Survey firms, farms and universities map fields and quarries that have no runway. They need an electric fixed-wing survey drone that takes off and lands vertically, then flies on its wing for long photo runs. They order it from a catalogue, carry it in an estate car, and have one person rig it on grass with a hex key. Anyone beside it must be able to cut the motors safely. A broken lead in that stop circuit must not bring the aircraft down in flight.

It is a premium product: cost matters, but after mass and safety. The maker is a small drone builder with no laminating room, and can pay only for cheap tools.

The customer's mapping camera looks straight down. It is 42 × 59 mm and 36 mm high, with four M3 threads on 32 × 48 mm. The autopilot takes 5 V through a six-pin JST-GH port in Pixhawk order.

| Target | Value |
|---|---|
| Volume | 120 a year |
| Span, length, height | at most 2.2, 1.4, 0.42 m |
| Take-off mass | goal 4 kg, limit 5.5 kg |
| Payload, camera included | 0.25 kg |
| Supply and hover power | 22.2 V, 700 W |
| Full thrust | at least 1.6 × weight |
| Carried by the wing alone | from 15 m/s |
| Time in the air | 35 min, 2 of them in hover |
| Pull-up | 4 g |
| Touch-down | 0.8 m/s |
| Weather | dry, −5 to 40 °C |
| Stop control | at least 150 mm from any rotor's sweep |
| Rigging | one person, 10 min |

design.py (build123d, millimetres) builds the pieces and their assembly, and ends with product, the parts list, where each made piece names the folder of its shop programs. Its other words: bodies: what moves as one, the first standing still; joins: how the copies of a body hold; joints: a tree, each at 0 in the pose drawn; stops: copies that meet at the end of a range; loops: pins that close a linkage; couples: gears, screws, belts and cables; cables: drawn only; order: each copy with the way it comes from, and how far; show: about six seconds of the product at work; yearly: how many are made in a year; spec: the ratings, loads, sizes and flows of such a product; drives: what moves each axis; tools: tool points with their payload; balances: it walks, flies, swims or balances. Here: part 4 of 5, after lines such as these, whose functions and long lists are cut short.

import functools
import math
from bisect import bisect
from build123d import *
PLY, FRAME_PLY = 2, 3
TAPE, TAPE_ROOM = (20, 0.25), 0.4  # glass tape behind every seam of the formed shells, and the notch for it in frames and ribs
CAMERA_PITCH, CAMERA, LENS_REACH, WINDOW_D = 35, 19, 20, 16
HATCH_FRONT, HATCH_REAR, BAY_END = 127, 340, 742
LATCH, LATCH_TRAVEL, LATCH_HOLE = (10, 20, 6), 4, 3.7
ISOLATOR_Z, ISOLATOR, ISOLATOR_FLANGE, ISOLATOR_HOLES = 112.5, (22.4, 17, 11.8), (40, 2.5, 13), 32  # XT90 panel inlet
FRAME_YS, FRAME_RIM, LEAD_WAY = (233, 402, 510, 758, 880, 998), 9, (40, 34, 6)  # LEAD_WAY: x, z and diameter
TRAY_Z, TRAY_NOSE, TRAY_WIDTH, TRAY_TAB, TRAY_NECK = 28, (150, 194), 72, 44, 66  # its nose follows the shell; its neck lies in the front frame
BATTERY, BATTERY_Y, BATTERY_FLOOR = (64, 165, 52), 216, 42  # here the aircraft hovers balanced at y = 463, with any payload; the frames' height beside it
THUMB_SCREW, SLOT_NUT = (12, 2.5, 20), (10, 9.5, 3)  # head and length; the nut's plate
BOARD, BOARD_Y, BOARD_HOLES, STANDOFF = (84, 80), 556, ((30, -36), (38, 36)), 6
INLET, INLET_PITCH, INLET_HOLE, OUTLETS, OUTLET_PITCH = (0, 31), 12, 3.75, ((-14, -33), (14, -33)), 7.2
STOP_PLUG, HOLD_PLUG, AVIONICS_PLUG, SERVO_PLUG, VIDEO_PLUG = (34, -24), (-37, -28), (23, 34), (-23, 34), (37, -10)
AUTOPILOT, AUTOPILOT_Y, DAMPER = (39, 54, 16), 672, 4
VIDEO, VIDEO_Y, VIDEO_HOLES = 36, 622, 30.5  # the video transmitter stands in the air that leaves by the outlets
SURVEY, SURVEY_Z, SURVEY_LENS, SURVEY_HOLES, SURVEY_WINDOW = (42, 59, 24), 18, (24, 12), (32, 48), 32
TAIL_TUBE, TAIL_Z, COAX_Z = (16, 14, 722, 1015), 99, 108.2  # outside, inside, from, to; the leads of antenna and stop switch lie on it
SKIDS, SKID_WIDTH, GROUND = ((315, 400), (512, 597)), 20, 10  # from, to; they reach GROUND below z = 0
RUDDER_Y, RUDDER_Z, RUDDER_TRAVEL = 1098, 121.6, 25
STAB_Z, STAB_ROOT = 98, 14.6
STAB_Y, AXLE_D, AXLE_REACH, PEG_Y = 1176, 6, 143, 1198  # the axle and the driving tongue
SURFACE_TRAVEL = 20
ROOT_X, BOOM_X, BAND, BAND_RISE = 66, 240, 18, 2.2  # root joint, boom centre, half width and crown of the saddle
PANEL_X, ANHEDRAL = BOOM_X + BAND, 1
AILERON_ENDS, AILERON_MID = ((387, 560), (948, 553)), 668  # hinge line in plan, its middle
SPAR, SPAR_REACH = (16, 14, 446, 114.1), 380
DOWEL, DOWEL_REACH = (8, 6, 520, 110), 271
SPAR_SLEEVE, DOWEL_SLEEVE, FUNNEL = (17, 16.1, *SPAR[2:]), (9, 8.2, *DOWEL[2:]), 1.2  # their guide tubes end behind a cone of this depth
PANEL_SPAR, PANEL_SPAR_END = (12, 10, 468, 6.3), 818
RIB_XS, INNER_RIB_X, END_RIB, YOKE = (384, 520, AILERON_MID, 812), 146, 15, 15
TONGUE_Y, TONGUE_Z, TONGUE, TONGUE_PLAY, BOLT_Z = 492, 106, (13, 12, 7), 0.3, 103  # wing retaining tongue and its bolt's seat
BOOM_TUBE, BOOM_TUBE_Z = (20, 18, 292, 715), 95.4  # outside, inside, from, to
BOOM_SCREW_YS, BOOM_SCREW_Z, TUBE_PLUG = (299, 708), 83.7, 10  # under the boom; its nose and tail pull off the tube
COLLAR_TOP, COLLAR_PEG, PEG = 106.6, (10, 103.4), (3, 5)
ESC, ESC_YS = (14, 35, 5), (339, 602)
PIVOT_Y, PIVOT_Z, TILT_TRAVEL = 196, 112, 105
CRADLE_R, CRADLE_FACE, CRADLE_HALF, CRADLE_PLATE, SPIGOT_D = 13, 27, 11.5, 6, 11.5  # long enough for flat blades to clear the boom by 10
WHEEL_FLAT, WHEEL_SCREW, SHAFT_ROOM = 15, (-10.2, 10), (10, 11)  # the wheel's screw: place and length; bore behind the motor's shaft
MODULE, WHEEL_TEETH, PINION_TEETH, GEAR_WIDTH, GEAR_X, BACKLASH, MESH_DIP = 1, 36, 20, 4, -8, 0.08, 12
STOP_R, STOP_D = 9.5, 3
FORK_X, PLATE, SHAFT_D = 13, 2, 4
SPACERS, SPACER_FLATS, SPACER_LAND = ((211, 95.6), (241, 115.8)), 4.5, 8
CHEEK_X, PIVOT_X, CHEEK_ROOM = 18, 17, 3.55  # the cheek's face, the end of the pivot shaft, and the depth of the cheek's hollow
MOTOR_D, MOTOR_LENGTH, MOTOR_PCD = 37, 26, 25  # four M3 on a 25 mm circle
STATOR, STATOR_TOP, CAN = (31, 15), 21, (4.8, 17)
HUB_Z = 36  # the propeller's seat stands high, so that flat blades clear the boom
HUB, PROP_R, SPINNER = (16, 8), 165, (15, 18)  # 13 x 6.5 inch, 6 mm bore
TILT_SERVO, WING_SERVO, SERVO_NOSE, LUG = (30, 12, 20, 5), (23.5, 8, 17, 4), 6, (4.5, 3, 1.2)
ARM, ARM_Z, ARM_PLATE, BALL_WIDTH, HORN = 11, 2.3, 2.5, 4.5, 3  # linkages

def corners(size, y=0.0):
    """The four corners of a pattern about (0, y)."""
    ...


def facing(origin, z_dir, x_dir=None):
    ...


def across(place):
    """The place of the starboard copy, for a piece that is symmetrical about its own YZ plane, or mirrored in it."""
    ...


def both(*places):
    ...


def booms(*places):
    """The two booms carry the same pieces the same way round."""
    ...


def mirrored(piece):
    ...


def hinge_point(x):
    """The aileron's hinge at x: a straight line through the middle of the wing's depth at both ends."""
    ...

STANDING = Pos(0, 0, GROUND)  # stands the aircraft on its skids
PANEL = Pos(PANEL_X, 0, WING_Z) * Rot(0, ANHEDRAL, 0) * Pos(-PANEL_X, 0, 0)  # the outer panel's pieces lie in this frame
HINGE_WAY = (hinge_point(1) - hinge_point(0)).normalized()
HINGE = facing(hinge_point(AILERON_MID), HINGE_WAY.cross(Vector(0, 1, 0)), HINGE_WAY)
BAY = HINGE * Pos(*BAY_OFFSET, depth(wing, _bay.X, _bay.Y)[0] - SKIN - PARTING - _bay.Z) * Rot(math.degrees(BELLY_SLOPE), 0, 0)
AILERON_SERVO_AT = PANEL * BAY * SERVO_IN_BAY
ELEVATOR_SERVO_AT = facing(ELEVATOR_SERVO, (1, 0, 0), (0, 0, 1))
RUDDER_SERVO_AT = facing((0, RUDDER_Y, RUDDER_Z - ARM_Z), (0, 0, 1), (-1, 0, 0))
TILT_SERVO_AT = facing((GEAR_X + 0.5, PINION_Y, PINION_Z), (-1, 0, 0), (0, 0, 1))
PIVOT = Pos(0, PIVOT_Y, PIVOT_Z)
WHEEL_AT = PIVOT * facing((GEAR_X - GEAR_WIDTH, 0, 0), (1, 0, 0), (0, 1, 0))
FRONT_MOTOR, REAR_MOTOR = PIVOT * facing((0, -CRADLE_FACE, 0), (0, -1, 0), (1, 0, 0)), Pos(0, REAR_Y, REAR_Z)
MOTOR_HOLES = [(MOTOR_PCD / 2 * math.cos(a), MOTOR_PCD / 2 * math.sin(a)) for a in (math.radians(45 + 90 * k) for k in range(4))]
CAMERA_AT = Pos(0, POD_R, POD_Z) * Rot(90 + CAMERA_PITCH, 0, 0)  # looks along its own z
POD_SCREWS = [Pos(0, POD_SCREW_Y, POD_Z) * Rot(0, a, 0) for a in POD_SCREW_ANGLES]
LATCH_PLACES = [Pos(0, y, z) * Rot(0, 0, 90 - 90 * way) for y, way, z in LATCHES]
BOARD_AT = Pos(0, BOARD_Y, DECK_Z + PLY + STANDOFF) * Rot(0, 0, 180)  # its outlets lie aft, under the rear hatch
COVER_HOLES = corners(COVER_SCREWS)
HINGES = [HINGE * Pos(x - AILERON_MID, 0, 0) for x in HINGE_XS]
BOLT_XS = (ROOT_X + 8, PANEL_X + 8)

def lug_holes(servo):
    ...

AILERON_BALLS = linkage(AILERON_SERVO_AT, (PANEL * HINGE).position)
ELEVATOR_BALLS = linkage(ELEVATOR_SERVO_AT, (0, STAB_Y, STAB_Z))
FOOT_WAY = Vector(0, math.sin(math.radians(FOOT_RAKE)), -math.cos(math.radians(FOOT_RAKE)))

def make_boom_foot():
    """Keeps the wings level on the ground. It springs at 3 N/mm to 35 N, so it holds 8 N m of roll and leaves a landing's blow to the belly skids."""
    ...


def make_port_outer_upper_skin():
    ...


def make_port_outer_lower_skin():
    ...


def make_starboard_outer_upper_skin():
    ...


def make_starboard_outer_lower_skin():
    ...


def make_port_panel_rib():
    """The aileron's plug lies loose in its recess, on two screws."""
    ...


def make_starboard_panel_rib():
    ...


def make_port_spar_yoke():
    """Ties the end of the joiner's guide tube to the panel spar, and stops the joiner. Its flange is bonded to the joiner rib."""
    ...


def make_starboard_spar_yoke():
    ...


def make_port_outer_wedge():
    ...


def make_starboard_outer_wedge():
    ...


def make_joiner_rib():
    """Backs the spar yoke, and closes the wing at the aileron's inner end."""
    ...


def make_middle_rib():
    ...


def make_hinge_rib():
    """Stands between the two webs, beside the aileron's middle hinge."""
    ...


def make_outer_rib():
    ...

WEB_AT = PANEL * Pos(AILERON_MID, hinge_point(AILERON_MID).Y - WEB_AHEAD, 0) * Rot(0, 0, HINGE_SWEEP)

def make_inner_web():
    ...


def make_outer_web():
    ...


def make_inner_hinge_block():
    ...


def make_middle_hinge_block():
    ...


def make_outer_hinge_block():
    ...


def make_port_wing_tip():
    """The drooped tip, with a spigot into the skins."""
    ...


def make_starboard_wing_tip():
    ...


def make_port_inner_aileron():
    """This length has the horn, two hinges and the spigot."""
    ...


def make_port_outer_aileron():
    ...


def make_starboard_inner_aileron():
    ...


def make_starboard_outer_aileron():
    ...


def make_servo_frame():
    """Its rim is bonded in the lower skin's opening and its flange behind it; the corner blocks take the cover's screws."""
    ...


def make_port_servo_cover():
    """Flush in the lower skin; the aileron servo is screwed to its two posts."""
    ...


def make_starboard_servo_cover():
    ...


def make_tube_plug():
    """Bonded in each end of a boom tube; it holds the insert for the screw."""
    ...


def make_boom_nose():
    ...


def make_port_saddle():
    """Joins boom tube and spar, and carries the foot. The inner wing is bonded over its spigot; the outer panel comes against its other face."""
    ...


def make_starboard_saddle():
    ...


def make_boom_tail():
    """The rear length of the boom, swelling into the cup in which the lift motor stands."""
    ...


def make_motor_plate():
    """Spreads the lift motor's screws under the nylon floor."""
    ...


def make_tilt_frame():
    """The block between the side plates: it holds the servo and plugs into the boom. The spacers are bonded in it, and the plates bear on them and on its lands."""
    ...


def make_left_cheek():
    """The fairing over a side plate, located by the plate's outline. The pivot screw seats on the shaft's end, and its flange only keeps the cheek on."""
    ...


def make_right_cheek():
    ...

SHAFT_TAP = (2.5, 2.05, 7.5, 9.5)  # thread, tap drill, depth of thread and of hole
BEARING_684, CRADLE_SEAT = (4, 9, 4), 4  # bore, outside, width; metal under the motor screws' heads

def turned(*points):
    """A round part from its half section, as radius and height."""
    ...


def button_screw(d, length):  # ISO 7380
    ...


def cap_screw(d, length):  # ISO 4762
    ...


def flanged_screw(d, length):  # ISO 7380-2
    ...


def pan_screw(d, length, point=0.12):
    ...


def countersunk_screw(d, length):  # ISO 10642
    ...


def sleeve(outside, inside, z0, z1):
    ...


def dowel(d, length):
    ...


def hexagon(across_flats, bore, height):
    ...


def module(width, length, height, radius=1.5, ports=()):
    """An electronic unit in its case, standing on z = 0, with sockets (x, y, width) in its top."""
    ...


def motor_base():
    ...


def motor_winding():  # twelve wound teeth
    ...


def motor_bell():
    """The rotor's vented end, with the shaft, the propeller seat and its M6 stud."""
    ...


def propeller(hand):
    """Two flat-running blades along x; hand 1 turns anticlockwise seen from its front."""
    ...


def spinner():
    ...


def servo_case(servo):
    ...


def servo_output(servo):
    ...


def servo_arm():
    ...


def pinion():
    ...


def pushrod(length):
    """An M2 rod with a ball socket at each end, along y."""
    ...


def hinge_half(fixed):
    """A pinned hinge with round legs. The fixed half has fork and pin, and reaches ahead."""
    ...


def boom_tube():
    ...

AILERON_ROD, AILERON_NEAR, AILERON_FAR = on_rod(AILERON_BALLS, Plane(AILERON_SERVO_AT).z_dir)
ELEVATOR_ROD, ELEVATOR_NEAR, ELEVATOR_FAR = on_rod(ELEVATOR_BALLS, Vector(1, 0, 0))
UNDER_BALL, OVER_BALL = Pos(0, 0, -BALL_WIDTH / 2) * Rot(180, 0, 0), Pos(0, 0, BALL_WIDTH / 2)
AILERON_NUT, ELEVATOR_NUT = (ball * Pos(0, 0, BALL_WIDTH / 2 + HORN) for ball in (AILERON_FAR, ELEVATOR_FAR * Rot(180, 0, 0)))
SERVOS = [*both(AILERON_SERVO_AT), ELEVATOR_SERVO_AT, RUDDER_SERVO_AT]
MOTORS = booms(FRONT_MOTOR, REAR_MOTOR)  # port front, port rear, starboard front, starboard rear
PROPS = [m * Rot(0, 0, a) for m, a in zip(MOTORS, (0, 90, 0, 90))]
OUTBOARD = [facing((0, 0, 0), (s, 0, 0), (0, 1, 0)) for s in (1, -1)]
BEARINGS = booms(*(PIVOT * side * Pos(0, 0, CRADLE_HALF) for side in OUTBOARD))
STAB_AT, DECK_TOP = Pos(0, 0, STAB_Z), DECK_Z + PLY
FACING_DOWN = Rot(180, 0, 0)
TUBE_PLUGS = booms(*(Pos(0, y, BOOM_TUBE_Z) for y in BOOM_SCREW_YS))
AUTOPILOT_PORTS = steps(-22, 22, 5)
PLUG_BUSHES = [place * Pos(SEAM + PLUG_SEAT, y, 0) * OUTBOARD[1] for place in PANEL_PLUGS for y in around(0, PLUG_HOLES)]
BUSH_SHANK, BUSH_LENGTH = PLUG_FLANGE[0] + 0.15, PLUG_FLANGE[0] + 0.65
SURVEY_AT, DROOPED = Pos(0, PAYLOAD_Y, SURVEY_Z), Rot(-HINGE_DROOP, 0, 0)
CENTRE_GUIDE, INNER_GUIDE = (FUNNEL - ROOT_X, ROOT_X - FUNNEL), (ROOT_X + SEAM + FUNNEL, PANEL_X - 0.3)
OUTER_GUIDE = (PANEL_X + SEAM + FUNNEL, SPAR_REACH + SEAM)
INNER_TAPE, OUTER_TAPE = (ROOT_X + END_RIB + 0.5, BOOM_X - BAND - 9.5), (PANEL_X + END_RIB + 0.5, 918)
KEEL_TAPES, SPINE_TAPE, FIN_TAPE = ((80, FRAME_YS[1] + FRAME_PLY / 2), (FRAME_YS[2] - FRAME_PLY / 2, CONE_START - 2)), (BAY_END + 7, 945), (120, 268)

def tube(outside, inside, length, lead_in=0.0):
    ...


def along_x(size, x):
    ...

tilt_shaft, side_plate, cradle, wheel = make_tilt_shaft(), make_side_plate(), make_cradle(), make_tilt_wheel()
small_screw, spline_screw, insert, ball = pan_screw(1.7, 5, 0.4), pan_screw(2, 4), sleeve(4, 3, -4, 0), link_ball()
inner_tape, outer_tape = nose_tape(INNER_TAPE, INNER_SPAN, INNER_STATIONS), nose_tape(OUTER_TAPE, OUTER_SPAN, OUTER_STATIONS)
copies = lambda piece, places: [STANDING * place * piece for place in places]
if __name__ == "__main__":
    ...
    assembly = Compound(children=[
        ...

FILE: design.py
        *copies(pan_screw(2.2, 6.5, 0.4), [place * Pos(0, 0, BUSH_LENGTH) for place in PLUG_BUSHES]),  # Bush screw
        *copies(insert, both(*(Pos(x, TONGUE_Y, TONGUE_Z) * FACING_DOWN for x in BOLT_XS))),  # Wing insert
        *copies(button_screw(3, 8), both(*(Pos(x, TONGUE_Y, BOLT_Z) * FACING_DOWN for x in BOLT_XS))),  # Wing bolt
        STANDING * PANEL * make_port_outer_upper_skin(),  # Port outer upper skin-1
        STANDING * PANEL * make_port_outer_lower_skin(),  # Port outer lower skin-1
        STANDING * across(PANEL) * make_starboard_outer_upper_skin(),  # Starboard outer upper skin-1
        STANDING * across(PANEL) * make_starboard_outer_lower_skin(),  # Starboard outer lower skin-1
        STANDING * make_port_panel_rib(),  # Port panel rib-1
        STANDING * make_starboard_panel_rib(),  # Starboard panel rib-1
        STANDING * make_port_spar_yoke(),  # Port spar yoke-1
        STANDING * make_starboard_spar_yoke(),  # Starboard spar yoke-1
        STANDING * PANEL * make_port_outer_wedge(),  # Port outer wedge-1
        STANDING * across(PANEL) * make_starboard_outer_wedge(),  # Starboard outer wedge-1
        STANDING * PANEL * outer_tape,  # Port outer tape-1
        STANDING * across(PANEL) * mirrored(outer_tape),  # Starboard outer tape-1
        *copies(tube(*PANEL_SPAR[:2], PANEL_SPAR_END - PANEL_X - 3), both(PANEL * along_x(PANEL_SPAR, PANEL_X + 3))),  # Panel spar
        *copies(make_joiner_rib(), both(PANEL * Pos(RIB_XS[0], 0, 0))),  # Joiner rib
        *copies(make_middle_rib(), both(PANEL * Pos(RIB_XS[1], 0, 0))),  # Middle rib
        *copies(make_hinge_rib(), both(PANEL * Pos(RIB_XS[2], 0, 0))),  # Hinge rib
        *copies(make_outer_rib(), both(PANEL * Pos(RIB_XS[3], 0, 0))),  # Outer rib
        *copies(make_inner_web(), [WEB_AT, across(WEB_AT) * Rot(0, 0, 180)]),  # Inner web
        *copies(make_outer_web(), [WEB_AT, across(WEB_AT) * Rot(0, 0, 180)]),  # Outer web
        STANDING * PANEL * make_port_wing_tip(),  # Port wing tip-1
        STANDING * across(PANEL) * make_starboard_wing_tip(),  # Starboard wing tip-1
        STANDING * PANEL * make_port_inner_aileron(),  # Port inner aileron-1
        STANDING * PANEL * make_port_outer_aileron(),  # Port outer aileron-1
        STANDING * across(PANEL) * make_starboard_inner_aileron(),  # Starboard inner aileron-1
        STANDING * across(PANEL) * make_starboard_outer_aileron(),  # Starboard outer aileron-1
        *copies(make_inner_hinge_block(), both(PANEL * HINGES[0])),  # Inner hinge block
        *copies(make_middle_hinge_block(), both(PANEL * HINGES[1])),  # Middle hinge block
        *copies(make_outer_hinge_block(), both(PANEL * HINGES[2])),  # Outer hinge block
        *copies(hinge_half(True), both(*(PANEL * h for h in HINGES))),  # Hinge fork
        *copies(hinge_half(False), both(*(PANEL * h * DROOPED for h in HINGES))),  # Hinge eye
        *copies(make_servo_frame(), both(PANEL * BAY)),  # Servo frame
        STANDING * PANEL * BAY * make_port_servo_cover(),  # Port servo cover-1
        STANDING * across(PANEL * BAY) * make_starboard_servo_cover(),  # Starboard servo cover-1
        *copies(pan_screw(2.2, 6.5, 0.4), both(*(PANEL * BAY * Pos(x, y, 0) * FACING_DOWN for x, y in COVER_HOLES))),  # Cover screw
        *copies(servo_case(WING_SERVO), SERVOS),  # Servo case
        *copies(servo_output(WING_SERVO), SERVOS),  # Servo output
        *copies(small_screw, [s * Pos(x, y, -LUG[1]) for s in SERVOS for x, y in lug_holes(WING_SERVO)]),  # Servo screw
        *copies(servo_arm(), [*both(AILERON_SERVO_AT * Rot(0, 0, 90)), ELEVATOR_SERVO_AT * Rot(0, 0, 90), RUDDER_SERVO_AT * Rot(0, 0, 180)]),  # Servo arm
        *copies(spline_screw, [s * Pos(0, 0, ARM_Z + ARM_PLATE) for s in SERVOS]),  # Arm screw
        *copies(pushrod((AILERON_BALLS[1] - AILERON_BALLS[0]).length), both(AILERON_ROD)),  # Aileron pushrod
        STANDING * ELEVATOR_ROD * pushrod((ELEVATOR_BALLS[1] - ELEVATOR_BALLS[0]).length),  # Elevator pushrod-1
        *copies(ball, [*both(AILERON_NEAR), ELEVATOR_NEAR]),  # Arm ball
        *copies(ball, [*both(AILERON_FAR), ELEVATOR_FAR]),  # Horn ball
        *copies(cap_screw(2, 8), [*both(AILERON_NEAR * UNDER_BALL), ELEVATOR_NEAR * UNDER_BALL]),  # Arm ball screw
        *copies(cap_screw(2, 10), [*both(AILERON_FAR * UNDER_BALL), ELEVATOR_FAR * OVER_BALL]),  # Horn ball screw
        *copies(hexagon(4, 2, 2.2), [*both(AILERON_NUT), ELEVATOR_NUT]),  # Horn nut
        STANDING * Pos(BOOM_X, 0, 0) * make_port_saddle(),  # Port saddle-1
        STANDING * Pos(-BOOM_X, 0, 0) * make_starboard_saddle(),  # Starboard saddle-1
        *copies(make_boom_foot(), booms(Pos())),  # Boom foot
        *copies(boom_tube(), booms(Pos())),  # Boom tube
        *copies(make_tube_plug(), TUBE_PLUGS),  # Tube plug
        *copies(insert, [plug * FACING_DOWN * Pos(0, 0, BOOM_TUBE[1] / 2 - 0.4) for plug in TUBE_PLUGS]),  # Plug insert
        *copies(button_screw(3, 8), booms(*(Pos(0, y, BOOM_SCREW_Z) * FACING_DOWN for y in BOOM_SCREW_YS))),  # Boom screw
        *copies(make_boom_nose(), booms(Pos())),  # Boom nose
        *copies(make_boom_tail(), booms(Pos())),  # Boom tail
        *copies(module(*ESC), booms(*(Pos(0, y + ESC[1] / 2, COLLAR_TOP) for y in ESC_YS))),  # Speed controller
        *copies(make_motor_plate(), booms(REAR_MOTOR * Pos(0, 0, -4))),  # Motor plate
        *copies(button_screw(3, 8), booms(*(REAR_MOTOR * Pos(x, y, -4) * FACING_DOWN for x, y in MOTOR_HOLES))),  # Rear motor screw
        *copies(make_tilt_frame(), booms(Pos())),  # Tilt frame
        *copies(servo_case(TILT_SERVO), booms(TILT_SERVO_AT)),  # Tilt servo case
        *copies(servo_output(TILT_SERVO), booms(TILT_SERVO_AT)),  # Tilt servo output
        *copies(small_screw, booms(*(TILT_SERVO_AT * Pos(x, y, -LUG[1]) for x, y in lug_holes(TILT_SERVO)))),  # Tilt servo screw
        *copies(pinion(), booms(TILT_SERVO_AT)),  # Pinion
        *copies(spline_screw, booms(TILT_SERVO_AT * Pos(0, 0, GEAR_WIDTH + 0.7))),  # Pinion screw
        *copies(tilt_shaft, booms(PIVOT * OUTBOARD[0])),  # Tilt shaft
        *copies(hexagon(SPACER_FLATS, 2.5, 2 * FORK_X), booms(*(Pos(-FORK_X, y, z) * OUTBOARD[0] for y, z in SPACERS))),  # Plate spacer
        *copies(side_plate, booms(*(Pos(s * (FORK_X + PLATE / 2), 0, 0) for s in (1, -1)))),  # Side plate
        *copies(button_screw(2.5, 6), booms(*(Pos(0, y, z) * side * Pos(0, 0, FORK_X + PLATE) for side in OUTBOARD for y, z in SPACERS))),  # Plate screw
        *copies(make_left_cheek(), booms(Pos())),  # Left cheek
        *copies(make_right_cheek(), booms(Pos())),  # Right cheek
        *copies(flanged_screw(2.5, 6), booms(*(PIVOT * side * Pos(0, 0, PIVOT_X) for side in OUTBOARD))),  # Pivot screw
        *copies(cradle, booms(PIVOT)),  # Cradle
        *copies(wheel, booms(WHEEL_AT)),  # Tilt wheel
        *copies(countersunk_screw(3, WHEEL_SCREW[1]), booms(WHEEL_AT * Pos(WHEEL_SCREW[0], 0, 0.04) * FACING_DOWN)),  # Wheel screw
        *copies(dowel(STOP_D, 30), booms(PIVOT * Pos(-15, STOP_R, 0) * OUTBOARD[0])),  # Stop pin
        *copies(turned((2.85, -3), (4.5, -3), (4.5, 0), (5.15, 0), (5.15, 1), (2.85, 1)), BEARINGS),  # Bearing outer ring
        *copies(sleeve(5.6, BEARING_684[0], -3.45, FORK_X - CRADLE_HALF - 0.03), BEARINGS),  # Bearing inner ring
        *copies(button_screw(3, 8), booms(*(FRONT_MOTOR * Pos(x, y, -CRADLE_SEAT) * FACING_DOWN for x, y in MOTOR_HOLES))),  # Front motor screw
        *copies(motor_base(), MOTORS),  # Motor base
        *copies(motor_winding(), MOTORS),  # Motor winding
        *copies(sleeve(MOTOR_D, STATOR[0] + 0.5, *CAN), MOTORS),  # Motor can
        *copies(motor_bell(), MOTORS),  # Motor bell
        *copies(propeller(-1), PROPS[0::3]),  # Clockwise propeller
        *copies(propeller(1), PROPS[1:3]),  # Anticlockwise propeller
        *copies(spinner(), MOTORS),  # Spinner
    ])


# ================================================================ product
WHITE, BLUE, BLACK = "#ecebf0 paint", "#24448f paint", "#17171a paint"
SIDES = ("Port", "Starboard")
UP, DOWN, AFT, AHEAD, PORT, STARBOARD = [0, 0, 1], [0, 0, -1], [0, 1, 0], [0, -1, 0], [1, 0, 0], [-1, 0, 0]


def made(material, finish, *names):
    return {n: {"folder": n.lower().replace(" ", "_"), "material": material, "finish": finish} for n in names}


def unit(name, finish, grams, **more):
    return {"bought": name, "finish": finish, "grams": grams, **more}


def thread(d, pitch, a, b, male=False):
    return {"male": male, "d": d, "pitch": pitch, "from": list(a), "to": list(b)}


def sided(*names):
    return [f"{side} {n}" for side in SIDES for n in names]


def nth(name, *numbers):
    return [f"{name}-{n}" for n in numbers]


def own(k, name, count=1):
    """The copies of a piece on side k: 0 is port, 1 starboard."""
    return nth(name, *range(k * count + 1, (k + 1) * count + 1))


# Lift, at 5 kg with leads, paint and payload: hover asks 13.2 N (0.26 N m) of each front rotor and 11.3 N of each rear one, and 700 W in all.
# The motor gives 0.0212 N m/A above 0.7 A. Its controller allows 24 A in front (0.49 N m, 25 N) and 20 A behind (0.41 N m, 21 N): 1.85 times hover.
MOTOR = "brushless outrunner motor 3115, 450 rpm/V, 22.2 V, 16 A continuous, 24 A 500 W for 60 s"
SERVO = "digital wing servo 23.5 x 8 x 17, metal gears, 7.4 V 0.6 A, 0.5 N m"
BIG_SERVO = "digital servo 30 x 12 x 20, metal gears, 200 degrees, 7.4 V 1.3 A, 1 N m"
ROD, LATCH_UNIT, FLANGED = "pushrod M2 with ball ends", "spring hatch latch 20 x 10", "flanged ball bearing F684ZZ 4 x 9 x 4, extended inner ring"
carbon = lambda size, length, more="": unit(f"carbon tube {size[0]} x {size[1]} x {length:g}{more}", "black plastic", round(length * (size[0] ** 2 - size[1] ** 2) * 0.00122))
guide = lambda size, ends: carbon(size, round(ends[1] - ends[0], 1), ", guide tube")
tape = lambda ends: unit(f"glass-fibre tape {TAPE[0]} x {TAPE[1]} x {ends[1] - ends[0]:.0f}, laid in epoxy", "#dfe6cf plastic", round((ends[1] - ends[0]) * 0.009, 1), material="glass-fibre laminate")
HINGE_UNIT, DSUB = "pinned nylon hinge with round legs 2.5 x 30, steel pin", "combination D-sub 17W2, 2 x 40 A and 15 signal"
FLOATING_PLUG = "three-pole blind-mate plug 3 A, with two floating bushes"
spline_thread = [thread(2, 0.4, (0, 0, 3.5), (0, 0, -1.5))]

pieces = {
    **made("ASA", WHITE, *sided("fuselage half", "inner upper skin", "inner lower skin", "outer upper skin", "outer lower skin")),
    **made("PA12", WHITE, "Centre wing", "Front hatch", "Rear hatch", "Tail cone", "Rudder", "Boom nose", "Boom tail", "Servo frame", "Payload hatch",
           *sided("scoop", "saddle", "inner aileron", "outer aileron", "servo cover")),
    **made("PA12", BLUE, "Fin cap", "Stabiliser centre", "Left cheek", "Right cheek", *sided("wing tip", "stabiliser panel")),
    **made("PA12", BLACK, "Nose pod", "Tilt frame"),
    **made("PA12", "grey plastic", "Nose ring", "Camera bracket", "Pitot sleeve", "Switch sleeve", "Tube plug", "Payload rim", "Rudder foot", "Battery stop",
           "Inner hinge block", "Middle hinge block", "Outer hinge block", *sided("wing rail", "root rib", "panel rib", "spar yoke", "inner wedge", "outer wedge")),
    **made("foam", "dark grey plastic", "Belly skid", "Rear skid", "Battery pad"),
    **made("stainless steel 304", "stainless steel", "Tail skid"),
    **made("stainless spring steel 301", "stainless steel", "Boom foot"),
    **made("plywood", "plywood", "Front frame", "Middle frame", "Deck frame", "Tail frame", "Waist frame", "Fin frame", "Battery tray", "Avionics deck",
           "Nose shelf", "Sill frame", "Front keel", "Rear keel", "Fin post", "Inner rib", "Joiner rib", "Middle rib", "Hinge rib", "Outer rib", "Inner web", "Outer web"),
    **made("aluminium 6061-T6", "black anodised aluminium", "Cradle", "Side plate", "Motor plate"),
    **made("aluminium 7075-T6", "black anodised aluminium", "Tilt wheel"),
    **made("FR4", "green plastic", "Power board"),
    "Tilt shaft": {"folder": "tilt_shaft", "material": "stainless steel 303", "finish": "stainless steel",
                   "threads": [thread(SHAFT_TAP[0], 0.45, (0, 0, s * PIVOT_X), (0, 0, s * (PIVOT_X - SHAFT_TAP[2]))) for s in (1, -1)]},
    # Every machine screw that has no lock nut has a nylon locking patch, and the tapping screws lock in their holes
    **{name: {"bought": size} for size, names in {
        "INSERT M3x4": ("Pod insert", "Wing insert", "Rail insert", "Tail insert", "Plug insert", "Rim insert", "Stabiliser insert"),
        "ISO7380 M3x8": ("Wing bolt", "Centre wing screw", "Boom screw", "Rear motor screw", "Front motor screw", "Hatch screw", "Payload screw"),
        "ISO7380 M3x5": ("Tail screw",), "ISO7380 M3x6": ("Board screw",), "ISO7380 M2.5x6": ("Plate screw",),
        "ISO10642 M3x8": ("Stabiliser screw",), "ISO10642 M3x10": ("Wheel screw",), "TAPPING 2.9x9.5": ("Isolator screw",),
        "TAPPING 2.2x6.5": ("Bracket screw", "Cover screw", "Socket screw", "Plug screw", "Bush screw", "Rudder screw"),
        "TAPPING 1.7x5": ("Servo screw", "Tilt servo screw"),
        "ISO7045 M2x4": ("Arm screw", "Pinion screw"), "ISO7045 M2x5": ("Camera screw", "Foot screw"), "ISO4762 M2x8": ("Arm ball screw",),
        "ISO4762 M2x10": ("Horn ball screw",), "ISO10511 M2": ("Horn nut",), "ISO10511 M3": ("Standoff nut",),
        "ISO2338 2x16": ("Rudder pin",), "ISO2338 3x30": ("Stop pin",)}.items() for name in names},
    "Pod screw": {"bought": "ISO10642 M3x6", "finish": "blackened steel"},
    "Standoff": unit("nylon hexagon standoff M3 x 6, male and female", "black plastic", 0.3,
                     threads=[thread(3, 0.5, (0, 0, 0), (0, 0, -6), True), thread(3, 0.5, (0, 0, STANDOFF), (0, 0, 0.8))]),
    "Pivot screw": unit("flanged button head screw ISO 7380-2 M2.5 x 6, stainless", "stainless steel", 0.4, threads=[thread(2.5, 0.45, (0, 0, 0), (0, 0, -6), True)]),
    "Plate spacer": unit("aluminium hexagon spacer M2.5 x 26, 4.5 across flats", "aluminium", 0.9,
                         threads=[thread(2.5, 0.45, (0, 0, a), (0, 0, b)) for a, b in ((0, 8), (2 * FORK_X, 2 * FORK_X - 8))]),
    "Safety switch": unit("latching stop push switch, sealed, low body, for an 8 mm hole, 30 V 1 A", "red plastic", 2.5),
    "Isolator": unit("XT90 panel inlet, 90 A", "#e0b020 plastic", 9), "Battery plug": unit("XT90-S anti-spark plug, 90 A", "#e0b020 plastic", 7),
    "Survey camera": unit("mapping camera 12 MP, 59 x 42 x 36, with memory card and trigger input, 5 V 2 W", "black plastic", 50,
                          threads=[thread(3, 0.5, (x, y, 0), (x, y, 5)) for x, y in corners(SURVEY_HOLES)]),
    "Survey window": unit("glass window 32 x 1.1, coated", "clear", 2.2, material="glass"),
    "Latch case": unit(LATCH_UNIT, "black plastic", 1.5), "Latch bolt": unit(LATCH_UNIT, "stainless steel", 1),
    "Camera window": unit("glass window 16 x 1.1, tinted", "#202024 plastic", 0.6, material="glass"),
    "Camera": unit("HD camera 19 x 19, 5 V 1.5 W", "black plastic", 14, threads=[thread(2, 0.4, (s * CAMERA / 2, 0, 0), (s * 5, 0, 0)) for s in (1, -1)]),
    "Battery": unit("lithium polymer pack 6S 22.2 V 8 Ah 25 C, with protection board, 100 A fuse, thermistor and 12 AWG lead", "#2a2f3a plastic", 1100),
    "Thumb screw": unit("knurled thumb screw DIN 653 M3 x 20, aluminium", "aluminium", 1.1, threads=[thread(3, 0.5, (0, 0, 0), (0, 0, -THUMB_SCREW[2]), True)]),
    "Slot nut": unit("T-slot nut M3 for a 6 mm slot, aluminium", "aluminium", 0.9, threads=[thread(3, 0.5, (0, 0, PLY - 0.8), (0, 0, -SLOT_NUT[2]))]),
    "Battery strap": unit("rubber-faced hook-and-loop strap 16 x 350", "red fabric", 4, material="fabric"),
    "Damper": unit("self-adhesive damping pad 10 x 10 x 4", "black rubber", 0.3, material="rubber"),
    "Autopilot": unit("flight controller board in a case, with two inertial units, barometer, 12 outputs and a Pixhawk power port, 5 V 2.5 W", "#d86a1c plastic", 40),
    "Telemetry radio": unit("telemetry transceiver module 900 MHz, 5 V 1 W", "dark grey plastic", 18),
    "Receiver": unit("control receiver 2.4 GHz with antennas, 5 V 0.3 W", "dark grey plastic", 6),
    "Positioning unit": unit("satellite positioning unit with compass, 5 V 0.5 W", "black plastic", 28),
    "Video transmitter": unit("video transmitter 5.8 GHz with heat sink, fan and antenna, 7 to 26 V 5 W", "aluminium", 30),
    "Airspeed sensor": unit("differential pressure sensor with two nipples, 5 V 0.02 W", "green plastic", 4),
    "Pitot probe": unit("pitot-static probe 4 mm, L-shaped, with two nipples", "aluminium", 5),
    "Antenna": unit("adhesive dipole antenna 900 MHz", "black plastic", 3),
    "Tail tube": carbon(TAIL_TUBE, TAIL_TUBE[3] - TAIL_TUBE[2]), "Boom tube": carbon(BOOM_TUBE, BOOM_TUBE[3] - BOOM_TUBE[2], ", drilled near each end"),
    "Wing joiner": carbon(SPAR, 2 * SPAR_REACH, ", ends chamfered"), "Wing dowel": carbon(DOWEL, 2 * DOWEL_REACH, ", ends chamfered"),
    "Centre joiner guide": guide(SPAR_SLEEVE, CENTRE_GUIDE), "Inner joiner guide": guide(SPAR_SLEEVE, INNER_GUIDE), "Outer joiner guide": guide(SPAR_SLEEVE, OUTER_GUIDE),
    "Centre dowel guide": guide(DOWEL_SLEEVE, CENTRE_GUIDE),
    "Front keel tape": tape(KEEL_TAPES[0]), "Rear keel tape": tape(KEEL_TAPES[1]), "Spine tape": tape(SPINE_TAPE), "Fin tape": tape(FIN_TAPE),
    **{name: tape(INNER_TAPE) for name in sided("inner tape")}, **{name: tape(OUTER_TAPE) for name in sided("outer tape")},
    "Panel spar": carbon(PANEL_SPAR, PANEL_SPAR_END - PANEL_X - 3), "Stabiliser axle": carbon((AXLE_D, 4), 2 * AXLE_REACH),
    "Hinge fork": unit(HINGE_UNIT, "white plastic", 0.2), "Hinge eye": unit(HINGE_UNIT, "white plastic", 0.1),
    "Axle bush": unit("polymer plain bearing 6 x 8 x 5", "#d9cf9a plastic", 0.2),
    "Wing socket": unit(f"{DSUB}, socket", "zinc steel", 11),
    "Wing plug": unit(f"{DSUB}, plug with floating bushes", "zinc steel", 11),
    "Aileron socket": unit("three-pole panel socket 3 A", "black plastic", 0.6), "Aileron plug": unit(FLOATING_PLUG, "black plastic", 0.8),
    "Plug bush": unit(FLOATING_PLUG, "brass", 0.15),
    "Servo case": unit(SERVO, "#8a1f24 plastic", 8.5), "Servo output": unit(SERVO, "steel", 0.5, threads=spline_thread),
    "Tilt servo case": unit(BIG_SERVO, "black plastic", 22), "Tilt servo output": unit(BIG_SERVO, "steel", 0.7, threads=spline_thread),
    "Servo arm": unit("aluminium servo arm 11 mm, 25-tooth spline", "aluminium", 0.6, threads=[thread(2, 0.4, (0, ARM, ARM_Z), (0, ARM, ARM_Z + ARM_PLATE))]),
    "Pinion": unit("servo pinion, module 1, 20 teeth, 25-tooth spline", "blackened steel", 9),
    "Aileron pushrod": unit(ROD, "black plastic", 1.8), "Elevator pushrod": unit(ROD, "black plastic", 3.2),
    "Arm ball": unit(ROD, "brass", 0.4), "Horn ball": unit(ROD, "brass", 0.4),
    "Speed controller": unit("brushless speed controller 6S 25 V 35 A, with capacitor, current limit and plugs", "#30343c plastic", 14),
    "Bearing outer ring": unit(FLANGED, "steel", 0.9), "Bearing inner ring": unit(FLANGED, "steel", 0.3),
    "Motor base": unit(MOTOR, "aluminium", 16, threads=[thread(3, 0.5, (x, y, 0), (x, y, 4)) for x, y in MOTOR_HOLES]),
    "Motor winding": unit(MOTOR, "copper", 53), "Motor can": unit(MOTOR, "blackened steel", 26),
    "Motor bell": unit(MOTOR, "aluminium", 20, threads=[thread(6, 1, (0, 0, HUB_Z + HUB[1] + 7), (0, 0, HUB_Z + HUB[1] - 1), True)]),
    "Clockwise propeller": unit("carbon propeller 13 x 6.5 inch, clockwise", "#55565c plastic", 15),
    "Anticlockwise propeller": unit("carbon propeller 13 x 6.5 inch, anticlockwise", "#55565c plastic", 15),
    "Spinner": unit("aluminium spinner lock nut M6 with nylon insert", "aluminium", 3, threads=[thread(6, 1, (0, 0, HUB_Z + HUB[1]), (0, 0, HUB_Z + HUB[1] + 8.5))]),
}

bodies, joins, joints, stops, loops, couples, drives, order = {"airframe": []}, [], [], [], [], [], [], []
ROTORS = ("port front rotor", "port rear rotor", "starboard front rotor", "starboard rear rotor")
PROPELLERS = ("Clockwise propeller-1", "Anticlockwise propeller-1", "Anticlockwise propeller-2", "Clockwise propeller-2")
HALVES, TUBE_FRAMES = ["Starboard fuselage half-1", "Port fuselage half-1"], ["Tail frame-1", "Waist frame-1", "Fin frame-1"]


def join(how, these, those):
    joins.extend([a, b, how] for a in these for b in those)


def put(what, way=None, travel=60, **more):
    return {"put": what, **({"from": [round(v, 4) for v in way], "travel": travel} if way else {}), **more}


def group(name, *inside):
    return {"group": name, "steps": list(inside)}


def hinge(name, on, moves, place, sweep=None, **more):
    """A hinge about the z of a place."""
    plane = Plane(STANDING * place)
    joints.append({"name": name, "type": "hinge", "on": on, "moves": moves, "at": list(plane.origin), "axis": list(plane.z_dir),
                   **({"range": list(sweep)} if sweep else {}), **more})


def servo_drive(joint, n):
    drives.append({"joint": joint, "by": [f"Servo case-{n}", f"Servo output-{n}"], "rated": 0.25, "peak": 0.5, "speed": 400})


def pushrod_loop(name, n, rod_copy, surface, surface_at, servo_at, near, far):
    """Servo arm, pushrod and horn: a parallelogram."""
    bodies[name] = [*surface, *nth("Horn ball", n), *nth("Horn ball screw", n), *nth("Horn nut", n)]
    bodies[f"{name} arm"] = [f"{piece}-{n}" for piece in ("Servo output", "Servo arm", "Arm screw", "Arm ball", "Arm ball screw")]
    bodies[f"{name} rod"] = [rod_copy]
    hinge(name, "airframe", name, surface_at, (-SURFACE_TRAVEL, SURFACE_TRAVEL))
    hinge(f"{name} servo", "airframe", f"{name} arm", servo_at, (-SURFACE_TRAVEL, SURFACE_TRAVEL))
    hinge(f"{name} rod", f"{name} arm", f"{name} rod", near)
    loops.append({"between": [f"{name} rod", name], "at": list((STANDING * far).position), "axis": list(Plane(far).z_dir)})
    servo_drive(f"{name} servo", n)


def motor_parts(n):
    return [f"Motor {part}-{n}" for part in ("base", "winding", "can", "bell")]


# ---------------------------------------------------------------- fuselage and tail
join("glue", HALVES[:1], HALVES[1:])
KEELS, FUSELAGE_TAPES = [*nth("Front keel", 1, 2), *nth("Rear keel", 1, 2)], ["Front keel tape-1", "Rear keel tape-1", "Spine tape-1", "Fin tape-1"]
join("glue", HALVES, ["Nose ring-1", "Front frame-1", "Middle frame-1", "Deck frame-1", *TUBE_FRAMES, "Sill frame-1", "Avionics deck-1", "Nose shelf-1",
                      "Fin post-1", "Payload rim-1", "Belly skid-1", "Rear skid-1", *FUSELAGE_TAPES])
join("glue", HALVES[:1], ["Starboard wing rail-1", "Starboard scoop-1", "Pitot sleeve-1", "Switch sleeve-1"])
join("glue", ["Pitot sleeve-1"], ["Pitot probe-1"])
join("glue", ["Switch sleeve-1"], ["Safety switch-1"])
join("glue", HALVES[1:], ["Port wing rail-1", "Port scoop-1"])
join("glue", ["Battery tray-1"], ["Front frame-1", "Middle frame-1", *HALVES])
for n in (1, 2):
    join("glue", nth("Battery stop", n), nth("Battery pad", n))
join("glue", KEELS[:2], ["Battery tray-1", "Middle frame-1", "Front keel tape-1"])
join("glue", KEELS[2:], ["Avionics deck-1", "Deck frame-1", "Rear keel tape-1"])
join("glue", ["Payload rim-1"], ["Middle frame-1", "Deck frame-1"])
join("glue", ["Avionics deck-1"], ["Deck frame-1"])
join("glue", ["Tail tube-1"], [*TUBE_FRAMES, "Sill frame-1"])
join("glue", ["Sill frame-1"], ["Tail frame-1", "Port wing rail-1", "Starboard wing rail-1"])
join("glue", ["Waist frame-1"], FUSELAGE_TAPES[1:3])
# These electronic units are stuck on with adhesive pads or tape, and peel off for a change
join("glue", ["Battery tray-1"], ["Airspeed sensor-1"])
join("glue", ["Avionics deck-1"], ["Telemetry radio-1", "Receiver-1"])
join("glue", nth("Damper", 1, 2, 3, 4), ["Avionics deck-1", "Autopilot-1"])
join("glue", ["Nose shelf-1"], ["Positioning unit-1"])
join("glue", ["Fin post-1"], ["Antenna-1"])
join("glue", ["Nose pod-1"], ["Camera window-1"])
join("glue", ["Payload hatch-1"], ["Survey window-1"])
# Each part of the wing has one guide tube for the joiner, and only the centre wing one for the dowel, so each part is bonded by itself and any wing fits.
# Joiner and dowel stay loose: the outer panels shut them in, and they pull out for transport.
join("glue", ["Centre wing-1"], ["Centre joiner guide-1", "Centre dowel guide-1", *nth("Latch case", 1, 2)])
join("glue", ["Port stabiliser panel-1"], ["Stabiliser axle-1"])
join("glue", ["Tail cone-1"], [*nth("Axle bush", 1, 2), "Tail skid-1"])
join("glue", ["Fin cap-1"], ["Rudder pin-1"])
join("press", ["Isolator-1"], ["Battery plug-1"])  # the plug's sprung contacts grip; a hand pulls it
# All inserts are knurled, and are melted into their holes
join("press", ["Nose ring-1"], nth("Pod insert", 1, 2, 3))
join("press", ["Centre wing-1"], nth("Wing insert", 1, 3))
join("press", ["Port wing rail-1"], nth("Rail insert", 1, 2))
join("press", ["Starboard wing rail-1"], nth("Rail insert", 3, 4))
join("press", ["Tail cone-1"], nth("Tail insert", 1, 2))
join("press", ["Fin cap-1"], nth("Tail insert", 3))
join("press", ["Payload rim-1"], nth("Rim insert", 1, 2, 3, 4))
join("press", ["Stabiliser centre-1"], nth("Stabiliser insert", 1, 2))
join("tie", nth("Battery strap", 1, 2), ["Battery-1", "Battery tray-1"])  # pulled tight, and closed by hook and loop

for n, (name, place) in enumerate(zip(("front latch", "rear latch"), LATCH_PLACES), 1):
    bodies[name] = nth("Latch bolt", n)
    joints.append({"name": name, "type": "slide", "on": "airframe", "moves": name, "at": list((STANDING * place).position), "axis": list(Plane(place).y_dir),
                   "range": [0, LATCH_TRAVEL], "holds_by": "hand"})  # a finger draws the bolt back, and the latch's own spring holds it out
    stops += [{"joint": name, "at": at, "between": [f"Latch bolt-{n}", f"Latch case-{n}"]} for at in (0, LATCH_TRAVEL)]

bodies["rudder"] = ["Rudder-1", "Rudder foot-1", "Foot screw-1", "Rudder screw-1", "Servo output-4", "Servo arm-4", "Arm screw-4"]

hinge("rudder", "airframe", "rudder", RUDDER_SERVO_AT, (-RUDDER_TRAVEL, RUDDER_TRAVEL))
servo_drive("rudder", 4)
pushrod_loop("elevator", 3, "Elevator pushrod-1", ["Stabiliser centre-1", "Port stabiliser panel-1", "Starboard stabiliser panel-1", "Stabiliser axle-1",
                                                   *nth("Stabiliser insert", 1, 2), *nth("Stabiliser screw", 1, 2)],
             Pos(0, STAB_Y, STAB_Z) * OUTBOARD[0], ELEVATOR_SERVO_AT, ELEVATOR_NEAR, ELEVATOR_FAR)

order += [
    group("deck", put(["Avionics deck-1"]), put(nth("Standoff", *range(1, 9)), UP, 20), put(nth("Standoff nut", *range(1, 9)), DOWN, 15),
          put(KEELS[2:], DOWN, 20), put(["Deck frame-1"], AHEAD, 20)),
    group("payload rim", put(["Payload rim-1"]), put(nth("Rim insert", 1, 2, 3, 4), DOWN, 20)),
    group("tail tube", put(["Tail tube-1"]), put(TUBE_FRAMES[1:2], AFT, 150), put(TUBE_FRAMES[2:], AFT, 30), put(TUBE_FRAMES[:1], AHEAD, 50),
          put(["Sill frame-1"], AHEAD, 50), put(["Spine tape-1"], UP, 20)),
    *(group(f"battery stop {n}", put(nth("Battery stop", n)), put(nth("Battery pad", n), way, 15)) for n, way in ((1, AFT), (2, AHEAD))),
    # The skeleton is built on a jig, and goes into the shell as one, with its tapes wet.
    group("skeleton", put(["Battery tray-1"]), put(["@battery stop 1"], UP, 20), put(["@battery stop 2"], UP, 20), put(nth("Slot nut", 1, 2), DOWN, 15),
          put(nth("Thumb screw", 1, 2), UP, 30), put(KEELS[:2], DOWN, 20), put(["Front frame-1"], DOWN, 70), put(["Middle frame-1"], AFT, 20),
          put(["@payload rim"], AFT, 20), put(["@deck"], AFT, 20), put(FUSELAGE_TAPES[:2], DOWN, 30), put(["@tail tube"], UP, 60)),
    group("port rail", put(["Port wing rail-1"]), put(nth("Rail insert", 1, 2), PORT, 15)),
    group("starboard rail", put(["Starboard wing rail-1"]), put(nth("Rail insert", 3, 4), STARBOARD, 15)),
    group("nose ring", put(["Nose ring-1"]), *(put(nth("Pod insert", n), Plane(s).z_dir, 15) for n, s in enumerate(POD_SCREWS, 1))),
    group("fin post", put(["Fin post-1"]), put(["Antenna-1"], AHEAD, 20)),
    group("tail", put(["Tail cone-1"]), put(["Axle bush-1"], PORT, 15), put(["Axle bush-2"], STARBOARD, 15), put(nth("Tail insert", 1, 2), STARBOARD, 15),
          put(["Servo case-4", "Servo output-4"], UP, 30), put(nth("Servo screw", 7, 8), UP, 20), put(["Servo arm-4"], UP, 20), put(["Arm screw-4"], UP, 20),
          put(["Rudder foot-1"], UP, 20), put(["Foot screw-1"], UP, 20), put(["Tail skid-1"], DOWN, 20),
          put(["Servo case-3", "Servo output-3"], PORT, 40), put(nth("Servo screw", 5, 6), PORT, 20), put(["Servo arm-3"], PORT, 20), put(["Arm screw-3"], PORT, 20),
          put(["Elevator pushrod-1", "Arm ball-3", "Horn ball-3"], path=[[0, 70, 0], [0, 0, -30]]), put(["Arm ball screw-3"], STARBOARD, 30)),
    group("port half", put(HALVES[1:]), put(["Port scoop-1"], STARBOARD, 50), put(["@port rail"], STARBOARD, 70)),
    put(HALVES[:1]), put(["@starboard rail"], PORT, 70), put(["Starboard scoop-1", "Pitot sleeve-1", "Switch sleeve-1"], PORT, 50),
    put(["Pitot probe-1"], STARBOARD, 30), put(["Safety switch-1"], STARBOARD, 30), put(["Fin tape-1"], PORT, 30),
    *(put([f"@{name}"], PORT, 130) for name in ("skeleton", "nose ring", "fin post")), put(["Nose shelf-1"], PORT, 130),
    put(["@port half"], PORT, 80), put(["Belly skid-1", "Rear skid-1"], DOWN, 20),
    # The shell is closed. Board, avionics and tail go in through its openings, and come out the same way.
    put(["Positioning unit-1"], path=[[0, 0, 2], [0, 45, 0], [0, 0, 90]]), put(["Airspeed sensor-1"], path=[[0, 0, 2], [0, 18, 0], [0, 0, 110]]),
    put(["Power board-1"], path=[[0, 0, 18], [0, -100, 0], [0, 0, 80]]),
    *(put([name], path=[[0, 0, 10], [x, 0, 0], [0, 0, 70]]) for name, x in (("Telemetry radio-1", -14), ("Receiver-1", 14))),
    put(["Video transmitter-1"], UP, 80), put(nth("Board screw", *range(1, 9)), UP, 80), put(nth("Damper", 1, 2, 3, 4), UP, 80), put(["Autopilot-1"], UP, 80),
    put(["@tail"], AFT, 110), put(nth("Tail screw", 1, 2), STARBOARD, 20),
    put(["Rudder-1"], path=[[0, 0, 12], [0, 60, 0]]), put(["Rudder screw-1"], STARBOARD, 20),
    group("fin cap", put(["Fin cap-1"]), put(["Rudder pin-1"], DOWN, 40), put(["Tail insert-3"], STARBOARD, 15)),
    put(["@fin cap"], UP, 50), put(["Tail screw-3"], STARBOARD, 20),
    group("stabiliser centre", put(["Stabiliser centre-1"]), put(nth("Stabiliser insert", 1, 2), DOWN, 15)),
    group("port stabiliser", put(["Port stabiliser panel-1"]), put(["Stabiliser axle-1"], STARBOARD, 140)),
    put(["@stabiliser centre"], AFT, 40), put(["Horn ball screw-3"], PORT, 30), put(["Horn nut-3"], STARBOARD, 20),
    put(["@port stabiliser"], PORT, 170), put(["Starboard stabiliser panel-1"], STARBOARD, 140), put(nth("Stabiliser screw", 1, 2), DOWN, 20),
    group("centre wing", put(["Centre wing-1"]), *(put([f"Latch case-{n}", f"Latch bolt-{n}"], DOWN, 50) for n in (1, 2)),
          put(["Wing socket-1"], PORT, 25), put(nth("Socket screw", 1, 2), PORT, 20), put(["Wing socket-2"], STARBOARD, 25), put(nth("Socket screw", 3, 4), STARBOARD, 20),
          put(nth("Wing insert", 1, 3), DOWN, 15), put(["Centre joiner guide-1", "Centre dowel guide-1"], PORT, 140)),
    put(["@centre wing"], UP, 50), put(nth("Centre wing screw", 1, 2), PORT, 35), put(nth("Centre wing screw", 3, 4), STARBOARD, 35),
    put(["Isolator-1"], AHEAD, 25), put(nth("Isolator screw", 1, 2), AHEAD, 20), put(["Wing joiner-1", "Wing dowel-1"], PORT, 460),
    group("payload", put(["Payload hatch-1"]), put(["Survey window-1"], DOWN, 15), put(["Survey camera-1"], UP, 30), put(nth("Payload screw", 1, 2, 3, 4), DOWN, 25)),
    put(["@payload"], DOWN, 60), put(nth("Hatch screw", 1, 2, 3, 4), DOWN, 20),
    put(["Camera bracket-1"], AHEAD, 20), put(nth("Bracket screw", 1, 2), AHEAD, 50), put(["Camera-1"], AHEAD, 40),
    put(["Camera screw-1"], PORT, 20), put(["Camera screw-2"], STARBOARD, 20),
    group("nose pod", put(["Nose pod-1"]), put(["Camera window-1"], Plane(CAMERA_AT).z_dir, 15)), put(["@nose pod"], AHEAD, 80),
    *(put(nth("Pod screw", n), Plane(s).z_dir, 20) for n, s in enumerate(POD_SCREWS, 1)),
]

# ---------------------------------------------------------------- wings and booms, one side after the other
for k, side in enumerate(SIDES):
    name, n, sign = side.lower(), k + 1, 1 - 2 * k
    here = (lambda place: across(place)) if k else (lambda place: place)
    mine = lambda *names: [f"{side} {piece}-1" for piece in names]
    one = lambda *names: [f"{piece}-{n}" for piece in names]
    out, inward, panel_up = [sign, 0, 0], [-sign, 0, 0], Plane(here(PANEL)).z_dir
    spanwise_out, servo_out, bay_up = Plane(here(PANEL)).x_dir * sign, Plane(here(AILERON_SERVO_AT)).z_dir, Plane(here(PANEL * BAY)).z_dir
    inner, outer = mine("inner lower skin", "inner upper skin"), mine("outer lower skin", "outer upper skin")
    ribs, plates, webs = one("Joiner rib", "Middle rib", "Hinge rib", "Outer rib"), own(k, "Side plate", 2), one("Inner web", "Outer web")
    blocks, forks, eyes = one("Inner hinge block", "Middle hinge block", "Outer hinge block"), own(k, "Hinge fork", 3), own(k, "Hinge eye", 3)
    hinge_aft, leg_aft = (Plane(here(PANEL * HINGE * turn)).y_dir for turn in (Pos(), DROOPED))
    outer_rings, inner_rings, escs = own(k, "Bearing outer ring", 2), own(k, "Bearing inner ring", 2), own(k, "Speed controller", 2)
    plugs, plug_inserts = own(k, "Tube plug", 2), own(k, "Plug insert", 2)
    boom_at, front, rear = Pos(sign * BOOM_X, 0, 0), 2 * k + 1, 2 * k + 2

    join("glue", inner[:1], inner[1:])
    join("glue", inner, [*mine("root rib", "saddle", "inner wedge", "inner tape"), *one("Inner rib")])
    join("glue", one("Inner joiner guide"), mine("root rib", "saddle"))
    join("glue", one("Inner rib"), mine("inner tape"))
    join("glue", outer[:1], outer[1:])
    join("glue", outer, [*mine("panel rib", "wing tip", "outer wedge", "outer tape"), *ribs, *webs, *blocks])
    join("glue", outer[:1], one("Servo frame"))
    join("glue", one("Panel spar", "Outer joiner guide"), mine("panel rib", "spar yoke"))  # the spar is bonded only here, and slides in the ribs
    join("glue", ribs[:1], mine("spar yoke", "outer tape"))
    join("glue", webs[:1], [*ribs[:3], *blocks[:2]])
    join("glue", webs[1:], [*ribs[2:], *blocks[2:]])
    join("glue", mine("inner aileron"), [*mine("outer aileron"), *eyes[:2]])
    join("glue", mine("outer aileron"), eyes[2:])
    for holder, fork in zip(blocks, forks):
        join("glue", [holder], [fork])
    join("glue", mine("saddle"), one("Aileron socket", "Boom tube", "Boom foot"))
    join("glue", one("Boom tube"), plugs)
    join("glue", one("Tilt frame"), [*one("Boom nose"), *own(k, "Plate spacer", 2)])
    for shell, controller in zip(one("Boom nose", "Boom tail"), escs):
        join("glue", [shell], [controller])  # adhesive tape
    for holder, brass in zip((*mine("saddle"), *plugs), (f"Wing insert-{2 * n}", *plug_inserts)):
        join("press", [holder], [brass])
    join("glue", plates[:1], one("Tilt shaft"))  # retaining compound; the other plate slides off
    join("press", one("Cradle"), [*one("Stop pin"), *outer_rings])

    bodies[f"{name} cradle"] = [*one("Cradle", "Tilt wheel", "Wheel screw", "Stop pin"), *outer_rings, *own(k, "Front motor screw", 4), *motor_parts(front)[:2]]
    bodies[f"{name} pinion"] = one("Tilt servo output", "Pinion", "Pinion screw")
    hinge(f"{name} tilt", "airframe", f"{name} cradle", boom_at * PIVOT * OUTBOARD[1], (0, TILT_TRAVEL))
    hinge(f"{name} tilt servo", "airframe", f"{name} pinion", boom_at * TILT_SERVO_AT)
    couples.append({"follows": f"{name} tilt servo", "drive": f"{name} tilt", "ratio": -WHEEL_TEETH / PINION_TEETH, "between": one("Pinion", "Tilt wheel")})
    stops += [{"joint": f"{name} tilt", "at": at, "between": [*one("Stop pin"), plates[0]]} for at in (0, TILT_TRAVEL)]
    drives.append({"joint": f"{name} tilt", "by": one("Tilt servo case", "Tilt servo output"), "rated": 0.9, "peak": 1.7, "speed": 300})
    for m, on, peak in ((front, f"{name} cradle", 0.49), (rear, "airframe", 0.41)):
        bodies[ROTORS[m - 1]] = [*motor_parts(m)[2:], PROPELLERS[m - 1], f"Spinner-{m}"]
        hinge(ROTORS[m - 1], on, ROTORS[m - 1], MOTORS[m - 1])
        drives.append({"joint": ROTORS[m - 1], "by": [f"Motor base-{m}", f"Motor bell-{m}"], "rated": 0.32, "peak": peak, "speed": 48000})
    pushrod_loop(f"{name} aileron", n, f"Aileron pushrod-{n}", [*mine("inner aileron", "outer aileron"), *eyes], here(PANEL * facing(hinge_point(AILERON_MID), HINGE_WAY)),
                 here(AILERON_SERVO_AT), here(AILERON_NEAR), here(AILERON_FAR))

    order += [
        group(f"{name} cradle", put(one("Cradle")), put([outer_rings[0], inner_rings[0]], PORT, 15), put([outer_rings[1], inner_rings[1]], STARBOARD, 15),
              put(one("Stop pin"), PORT, 35), put(motor_parts(front), AHEAD, 20), put(own(k, "Front motor screw", 4), AFT, 50),
              put(one("Tilt wheel"), STARBOARD, 15), put(one("Wheel screw"), STARBOARD, 20)),
        group(f"{name} pivot", put(plates[:1]), put(one("Tilt shaft"), STARBOARD, 15)),
        group(f"{name} tilt unit", put(one("Tilt frame")), put(one("Tilt servo case", "Tilt servo output"), STARBOARD, 35), put(own(k, "Tilt servo screw", 2), STARBOARD, 20),
              put(one("Pinion"), STARBOARD, 15), put(one("Pinion screw"), STARBOARD, 15), put(own(k, "Plate spacer", 2), PORT, 35), put([f"@{name} pivot"], PORT, 40),
              put(own(k, "Plate screw", 4)[:2], PORT, 15), put([f"@{name} cradle"], STARBOARD, 50), put(plates[1:], STARBOARD, 15),
              put(own(k, "Plate screw", 4)[2:], STARBOARD, 15), put(one("Left cheek"), PORT, 15), put(one("Right cheek"), STARBOARD, 15),
              put(own(k, "Pivot screw", 2)[:1], PORT, 20), put(own(k, "Pivot screw", 2)[1:], STARBOARD, 20)),
        group(f"{name} boom nose", put(one("Boom nose")), put(escs[:1], AFT, 50), put([f"@{name} tilt unit"], AHEAD, 80)),
        group(f"{name} boom tail", put(one("Boom tail")), put(escs[1:], AHEAD, 50), put(motor_parts(rear), UP, 40), put(one("Motor plate"), DOWN, 15),
              put(own(k, "Rear motor screw", 4), DOWN, 20)),
        *(group(f"{name} plug {j}", put([plugs[j]]), put([plug_inserts[j]], DOWN, 15)) for j in (0, 1)),
        group(f"{name} boom tube", put(one("Boom tube")), put([f"@{name} plug 0"], AHEAD, 25), put([f"@{name} plug 1"], AFT, 25)),
        group(f"{name} inner rib", put(one("Inner rib")), put(mine("inner tape"), AHEAD, 20)),
        group(f"{name} inner wing", put(inner[:1]), put(mine("root rib", "saddle"), UP, 60), put([f"@{name} inner rib"], UP, 40), put(mine("inner wedge"), UP, 20),
              put(one("Inner joiner guide"), inward, 200), put(inner[1:], UP, 40), put(one("Wing plug"), inward, 25), put(own(k, "Plug screw", 2), inward, 20),
              put(one("Aileron socket"), out, 20), put(nth("Wing insert", 2 * n), DOWN, 30), put([f"@{name} boom tube"], AHEAD, 380),
              put([f"@{name} boom nose"], AHEAD, 100), put([f"@{name} boom tail"], AFT, 160), put(own(k, "Boom screw", 2), DOWN, 20),
              put(one("Boom foot"), FOOT_WAY, 30)),
        group(f"{name} inner web", put(webs[:1]), put(blocks[:2], AHEAD, 15)), group(f"{name} outer web", put(webs[1:]), put(blocks[2:], AHEAD, 15)),
        group(f"{name} ribs", put(one("Panel spar")), put(mine("panel rib"), -spanwise_out, 30), *(put([r], spanwise_out, 470) for r in (*mine("spar yoke"), *ribs)),
              put(one("Outer joiner guide"), inward, 130), put([f"@{name} inner web"], hinge_aft, 60), put([f"@{name} outer web"], hinge_aft, 30),
              put(mine("outer tape"), AHEAD, 30)),
        group(f"{name} aileron", put(mine("inner aileron")), put(mine("outer aileron"), servo_out, 20), *(put(list(pair), -leg_aft, 25) for pair in zip(forks, eyes))),
        group(f"{name} aileron servo", put(one("Servo case", "Servo output")), put(one("Servo arm"), servo_out, 15), put(one("Arm screw"), servo_out, 20),
              put(mine("servo cover"), -bay_up, 25), put(own(k, "Servo screw", 2), servo_out, 20)),
        group(f"{name} outer panel", put(outer[:1]), put([f"@{name} ribs"], panel_up, 40), put([*one("Servo frame"), *mine("outer wedge")], panel_up, 30),
              put(mine("wing tip"), panel_up, 40), put(outer[1:], panel_up, 40), put([*one("Aileron plug"), *own(k, "Plug bush", 2)], inward, 20),
              put(own(k, "Bush screw", 2), inward, 20), put([f"@{name} aileron"], hinge_aft, 60),
              put([f"@{name} aileron servo"], -bay_up, 30), put(own(k, "Cover screw", 4), -bay_up, 20),
              put(one("Aileron pushrod", "Arm ball", "Horn ball"), -servo_out, 20), put(one("Arm ball screw", "Horn ball screw"), -servo_out, 20), put(one("Horn nut"), servo_out, 15)),
        put([f"@{name} inner wing"], out, 340), put(nth("Wing bolt", front), DOWN, 25), put([f"@{name} outer panel"], out, 150), put(nth("Wing bolt", rear), DOWN, 25),
        put([PROPELLERS[front - 1]], AHEAD, 30), put(nth("Spinner", front), AHEAD, 20), put([PROPELLERS[rear - 1]], UP, 30), put(nth("Spinner", rear), UP, 20),
    ]

order += [
    put(["Battery-1"], path=[[0, 0, 18.5], [0, -48, 0], [0, 0, 110]]), put(nth("Battery strap", 1, 2), in_place="threaded"), put(["Battery plug-1"], AHEAD, 20),
    put(["Front hatch-1"], [0, 1, 0.45], 60, turn={"at": [0, HATCH_FRONT, 102 + GROUND], "axis": PORT, "angle": 16}, aside={"Latch bolt-1": [0, LATCH_TRAVEL, 0]}),
    put(["Rear hatch-1"], [0, -1, 0.25], 60, turn={"at": [0, BAY_END, 113.5 + GROUND], "axis": STARBOARD, "angle": 16}, aside={"Latch bolt-2": [0, -LATCH_TRAVEL, 0]}),
]
join("rests", ["Front hatch-1", "Rear hatch-1"], HALVES)  # on the sills, where a lip and the latch bolt keep each hatch down

# ---------------------------------------------------------------- electrics
# Rails: 22.2 V from the battery, through the XT90 isolator under the front hatch and the power board's shunt: 32 A in hover, 83 A for seconds, on 12 AWG.
#        Motor bus: the same through eight P-channel MOSFETs on the board, to an XT60 for each wing (40 A at most, 14 AWG, 40 A contacts in the wing's connector).
#        5 V 2 A from the board's first regulator, for the autopilot and through it for radio, receiver, sensors and survey camera.
#        Its six-pin JST-GH lead runs pin to pin, to the Pixhawk standard: 5 V, 5 V, current, voltage, ground, ground.
#        7.4 V 5 A from the second, for the autopilot's servo rail; it is fed ahead of the MOSFETs, and either the motor bus or the flight hold keeps it on.
#        Fused 22.2 V 0.4 A for the video transmitter, which feeds its own fan and the nose camera.
# Four motors: each has a 35 A speed controller in the boom, limited to 24 A in front and 20 A behind (23 and 17 A from the bus),
#        on a 16 AWG pair from the wing's plug, and a sleeved three-phase lead.
#        Autopilot outputs 1 to 4 reach the controllers by the wing looms. They brake electrically.
# Tilt servos, 1.3 A each, outputs 5 and 6, and aileron servos, 0.6 A each, outputs 7 and 8: wing loom, then a 22 AWG three-core lead.
# Elevator and rudder servos, 0.6 A each, outputs 9 and 10: three-core leads through the tail tube. Each servo has its own position sensor.
# Survey camera: 5 V, trigger from output 11, and shutter signal, on a plugged four-core lead.
# Positioning unit, airspeed sensor, telemetry radio and receiver: one lead each to the autopilot. Current and voltage: the 5 V lead.
# Stop: the latching switch in the fin, 200 behind the rear rotors' discs and worked from behind, holds the MOSFETs' gates on through a locking plug.
#        On the ground, opened or with its lead broken, it takes the power from all four motors and all six servos. The isolator is touched only after that.
# Flight hold: output 12 is high from lift-off to touch-down, on a two-core lead. It holds the gates on by a second path, and the servos' regulator by
#        its own, so a break in the stop's lead, plug or contact stops nothing in the air. It only keeps a live bus on, and cannot start motors against the stop.
#        In the air the pilot stops the motors by radio.
RED, DARK, SIGNAL, SLEEVED = "red rubber", "black rubber", "grey rubber", "dark grey rubber"  # single cores, and leads of several
MAIN_D, WING_D, PHASE_D, FEED_D, LOOM_D, LEAD_D, FINE_D, BEND = 4.4, 3.5, 4.2, 3, 3.4, 2, 1.6, 3.5  # BEND: radius in diameters
cables = []


def lead(d, finish, *way, cores=3, then=()):
    """A lead from corner to corner in the airframe, with a round bend at each."""
    points = [STANDING.position + Vector(c) for c in way]
    ways = [(b - a).normalized() for a, b in zip(points, points[1:])]
    through = [(points[0], ways[0])]
    for at, before, after in zip(points[1:], ways, ways[1:]):
        reach = BEND * d * math.tan(math.radians(before.get_angle(after)) / 2)
        through += [(at - before * reach, before), (at + after * reach, after)]
    cables.append({"d": d, "cores": 1 if finish in (RED, DARK) else cores, "finish": finish, "through": [*(["airframe", list(p), list(w)] for p, w in [*through, (points[-1], ways[-1])]), *then]})


def from_board(plug, z, dx=0.0):
    """Straight up from a connector of the power board."""
    at = (BOARD_AT * Pos(plug[0] + dx, plug[1], 1.6)).position
    return [at, (at.X, at.Y, z)]


def from_autopilot(x, row, z):
    return [(x, AUTOPILOT_Y + AUTOPILOT_PORTS[row], level) for level in (DECK_TOP + DAMPER + AUTOPILOT[2] - 3, z)]


def past_battery(s, dz):
    """Ahead along one side: over the deck frame, past the payload bay, and through the holes of the battery's frames."""
    return [(s * 45.5, 590, 66 + dz), (s * 45.5, 490, 66 + dz), (s * LEAD_WAY[0], 430, LEAD_WAY[1] + dz), (s * LEAD_WAY[0], 218, LEAD_WAY[1] + dz)]


for x, finish in ((INLET_PITCH / 2, RED), (-INLET_PITCH / 2, DARK)):
    lead(MAIN_D, finish, (x, BATTERY_Y + 9, TRAY_Z + PLY + BATTERY[2]), (x, BATTERY_Y + 9, ISOLATOR_Z), (x, HATCH_REAR - ISOLATOR_FLANGE[1] - 20, ISOLATOR_Z))
    lead(MAIN_D, finish, (x, HATCH_REAR + ISOLATOR[1], ISOLATOR_Z), (x, 405, ISOLATOR_Z), (x, 430, 97), *from_board(INLET, 97, -x)[::-1])
lead(2.6, SIGNAL, *from_board(AVIONICS_PLUG, 82), (-26, 635, 82), *from_autopilot(-13, 1, 82)[::-1], cores=6)
lead(FINE_D, SIGNAL, *from_board(HOLD_PLUG, 87), (22, 662, 87), *from_autopilot(6, 2, 87)[::-1], cores=2)
lead(2.8, SLEEVED, *from_board(SERVO_PLUG, 82), (26, 635, 82), *from_autopilot(13, 1, 82)[::-1], cores=2)
lead(LEAD_D, SLEEVED, *from_board(VIDEO_PLUG, 72), (-14, VIDEO_Y - 4, 72), (-14, VIDEO_Y - 4, DECK_TOP + STANDOFF + 1.6), cores=2)
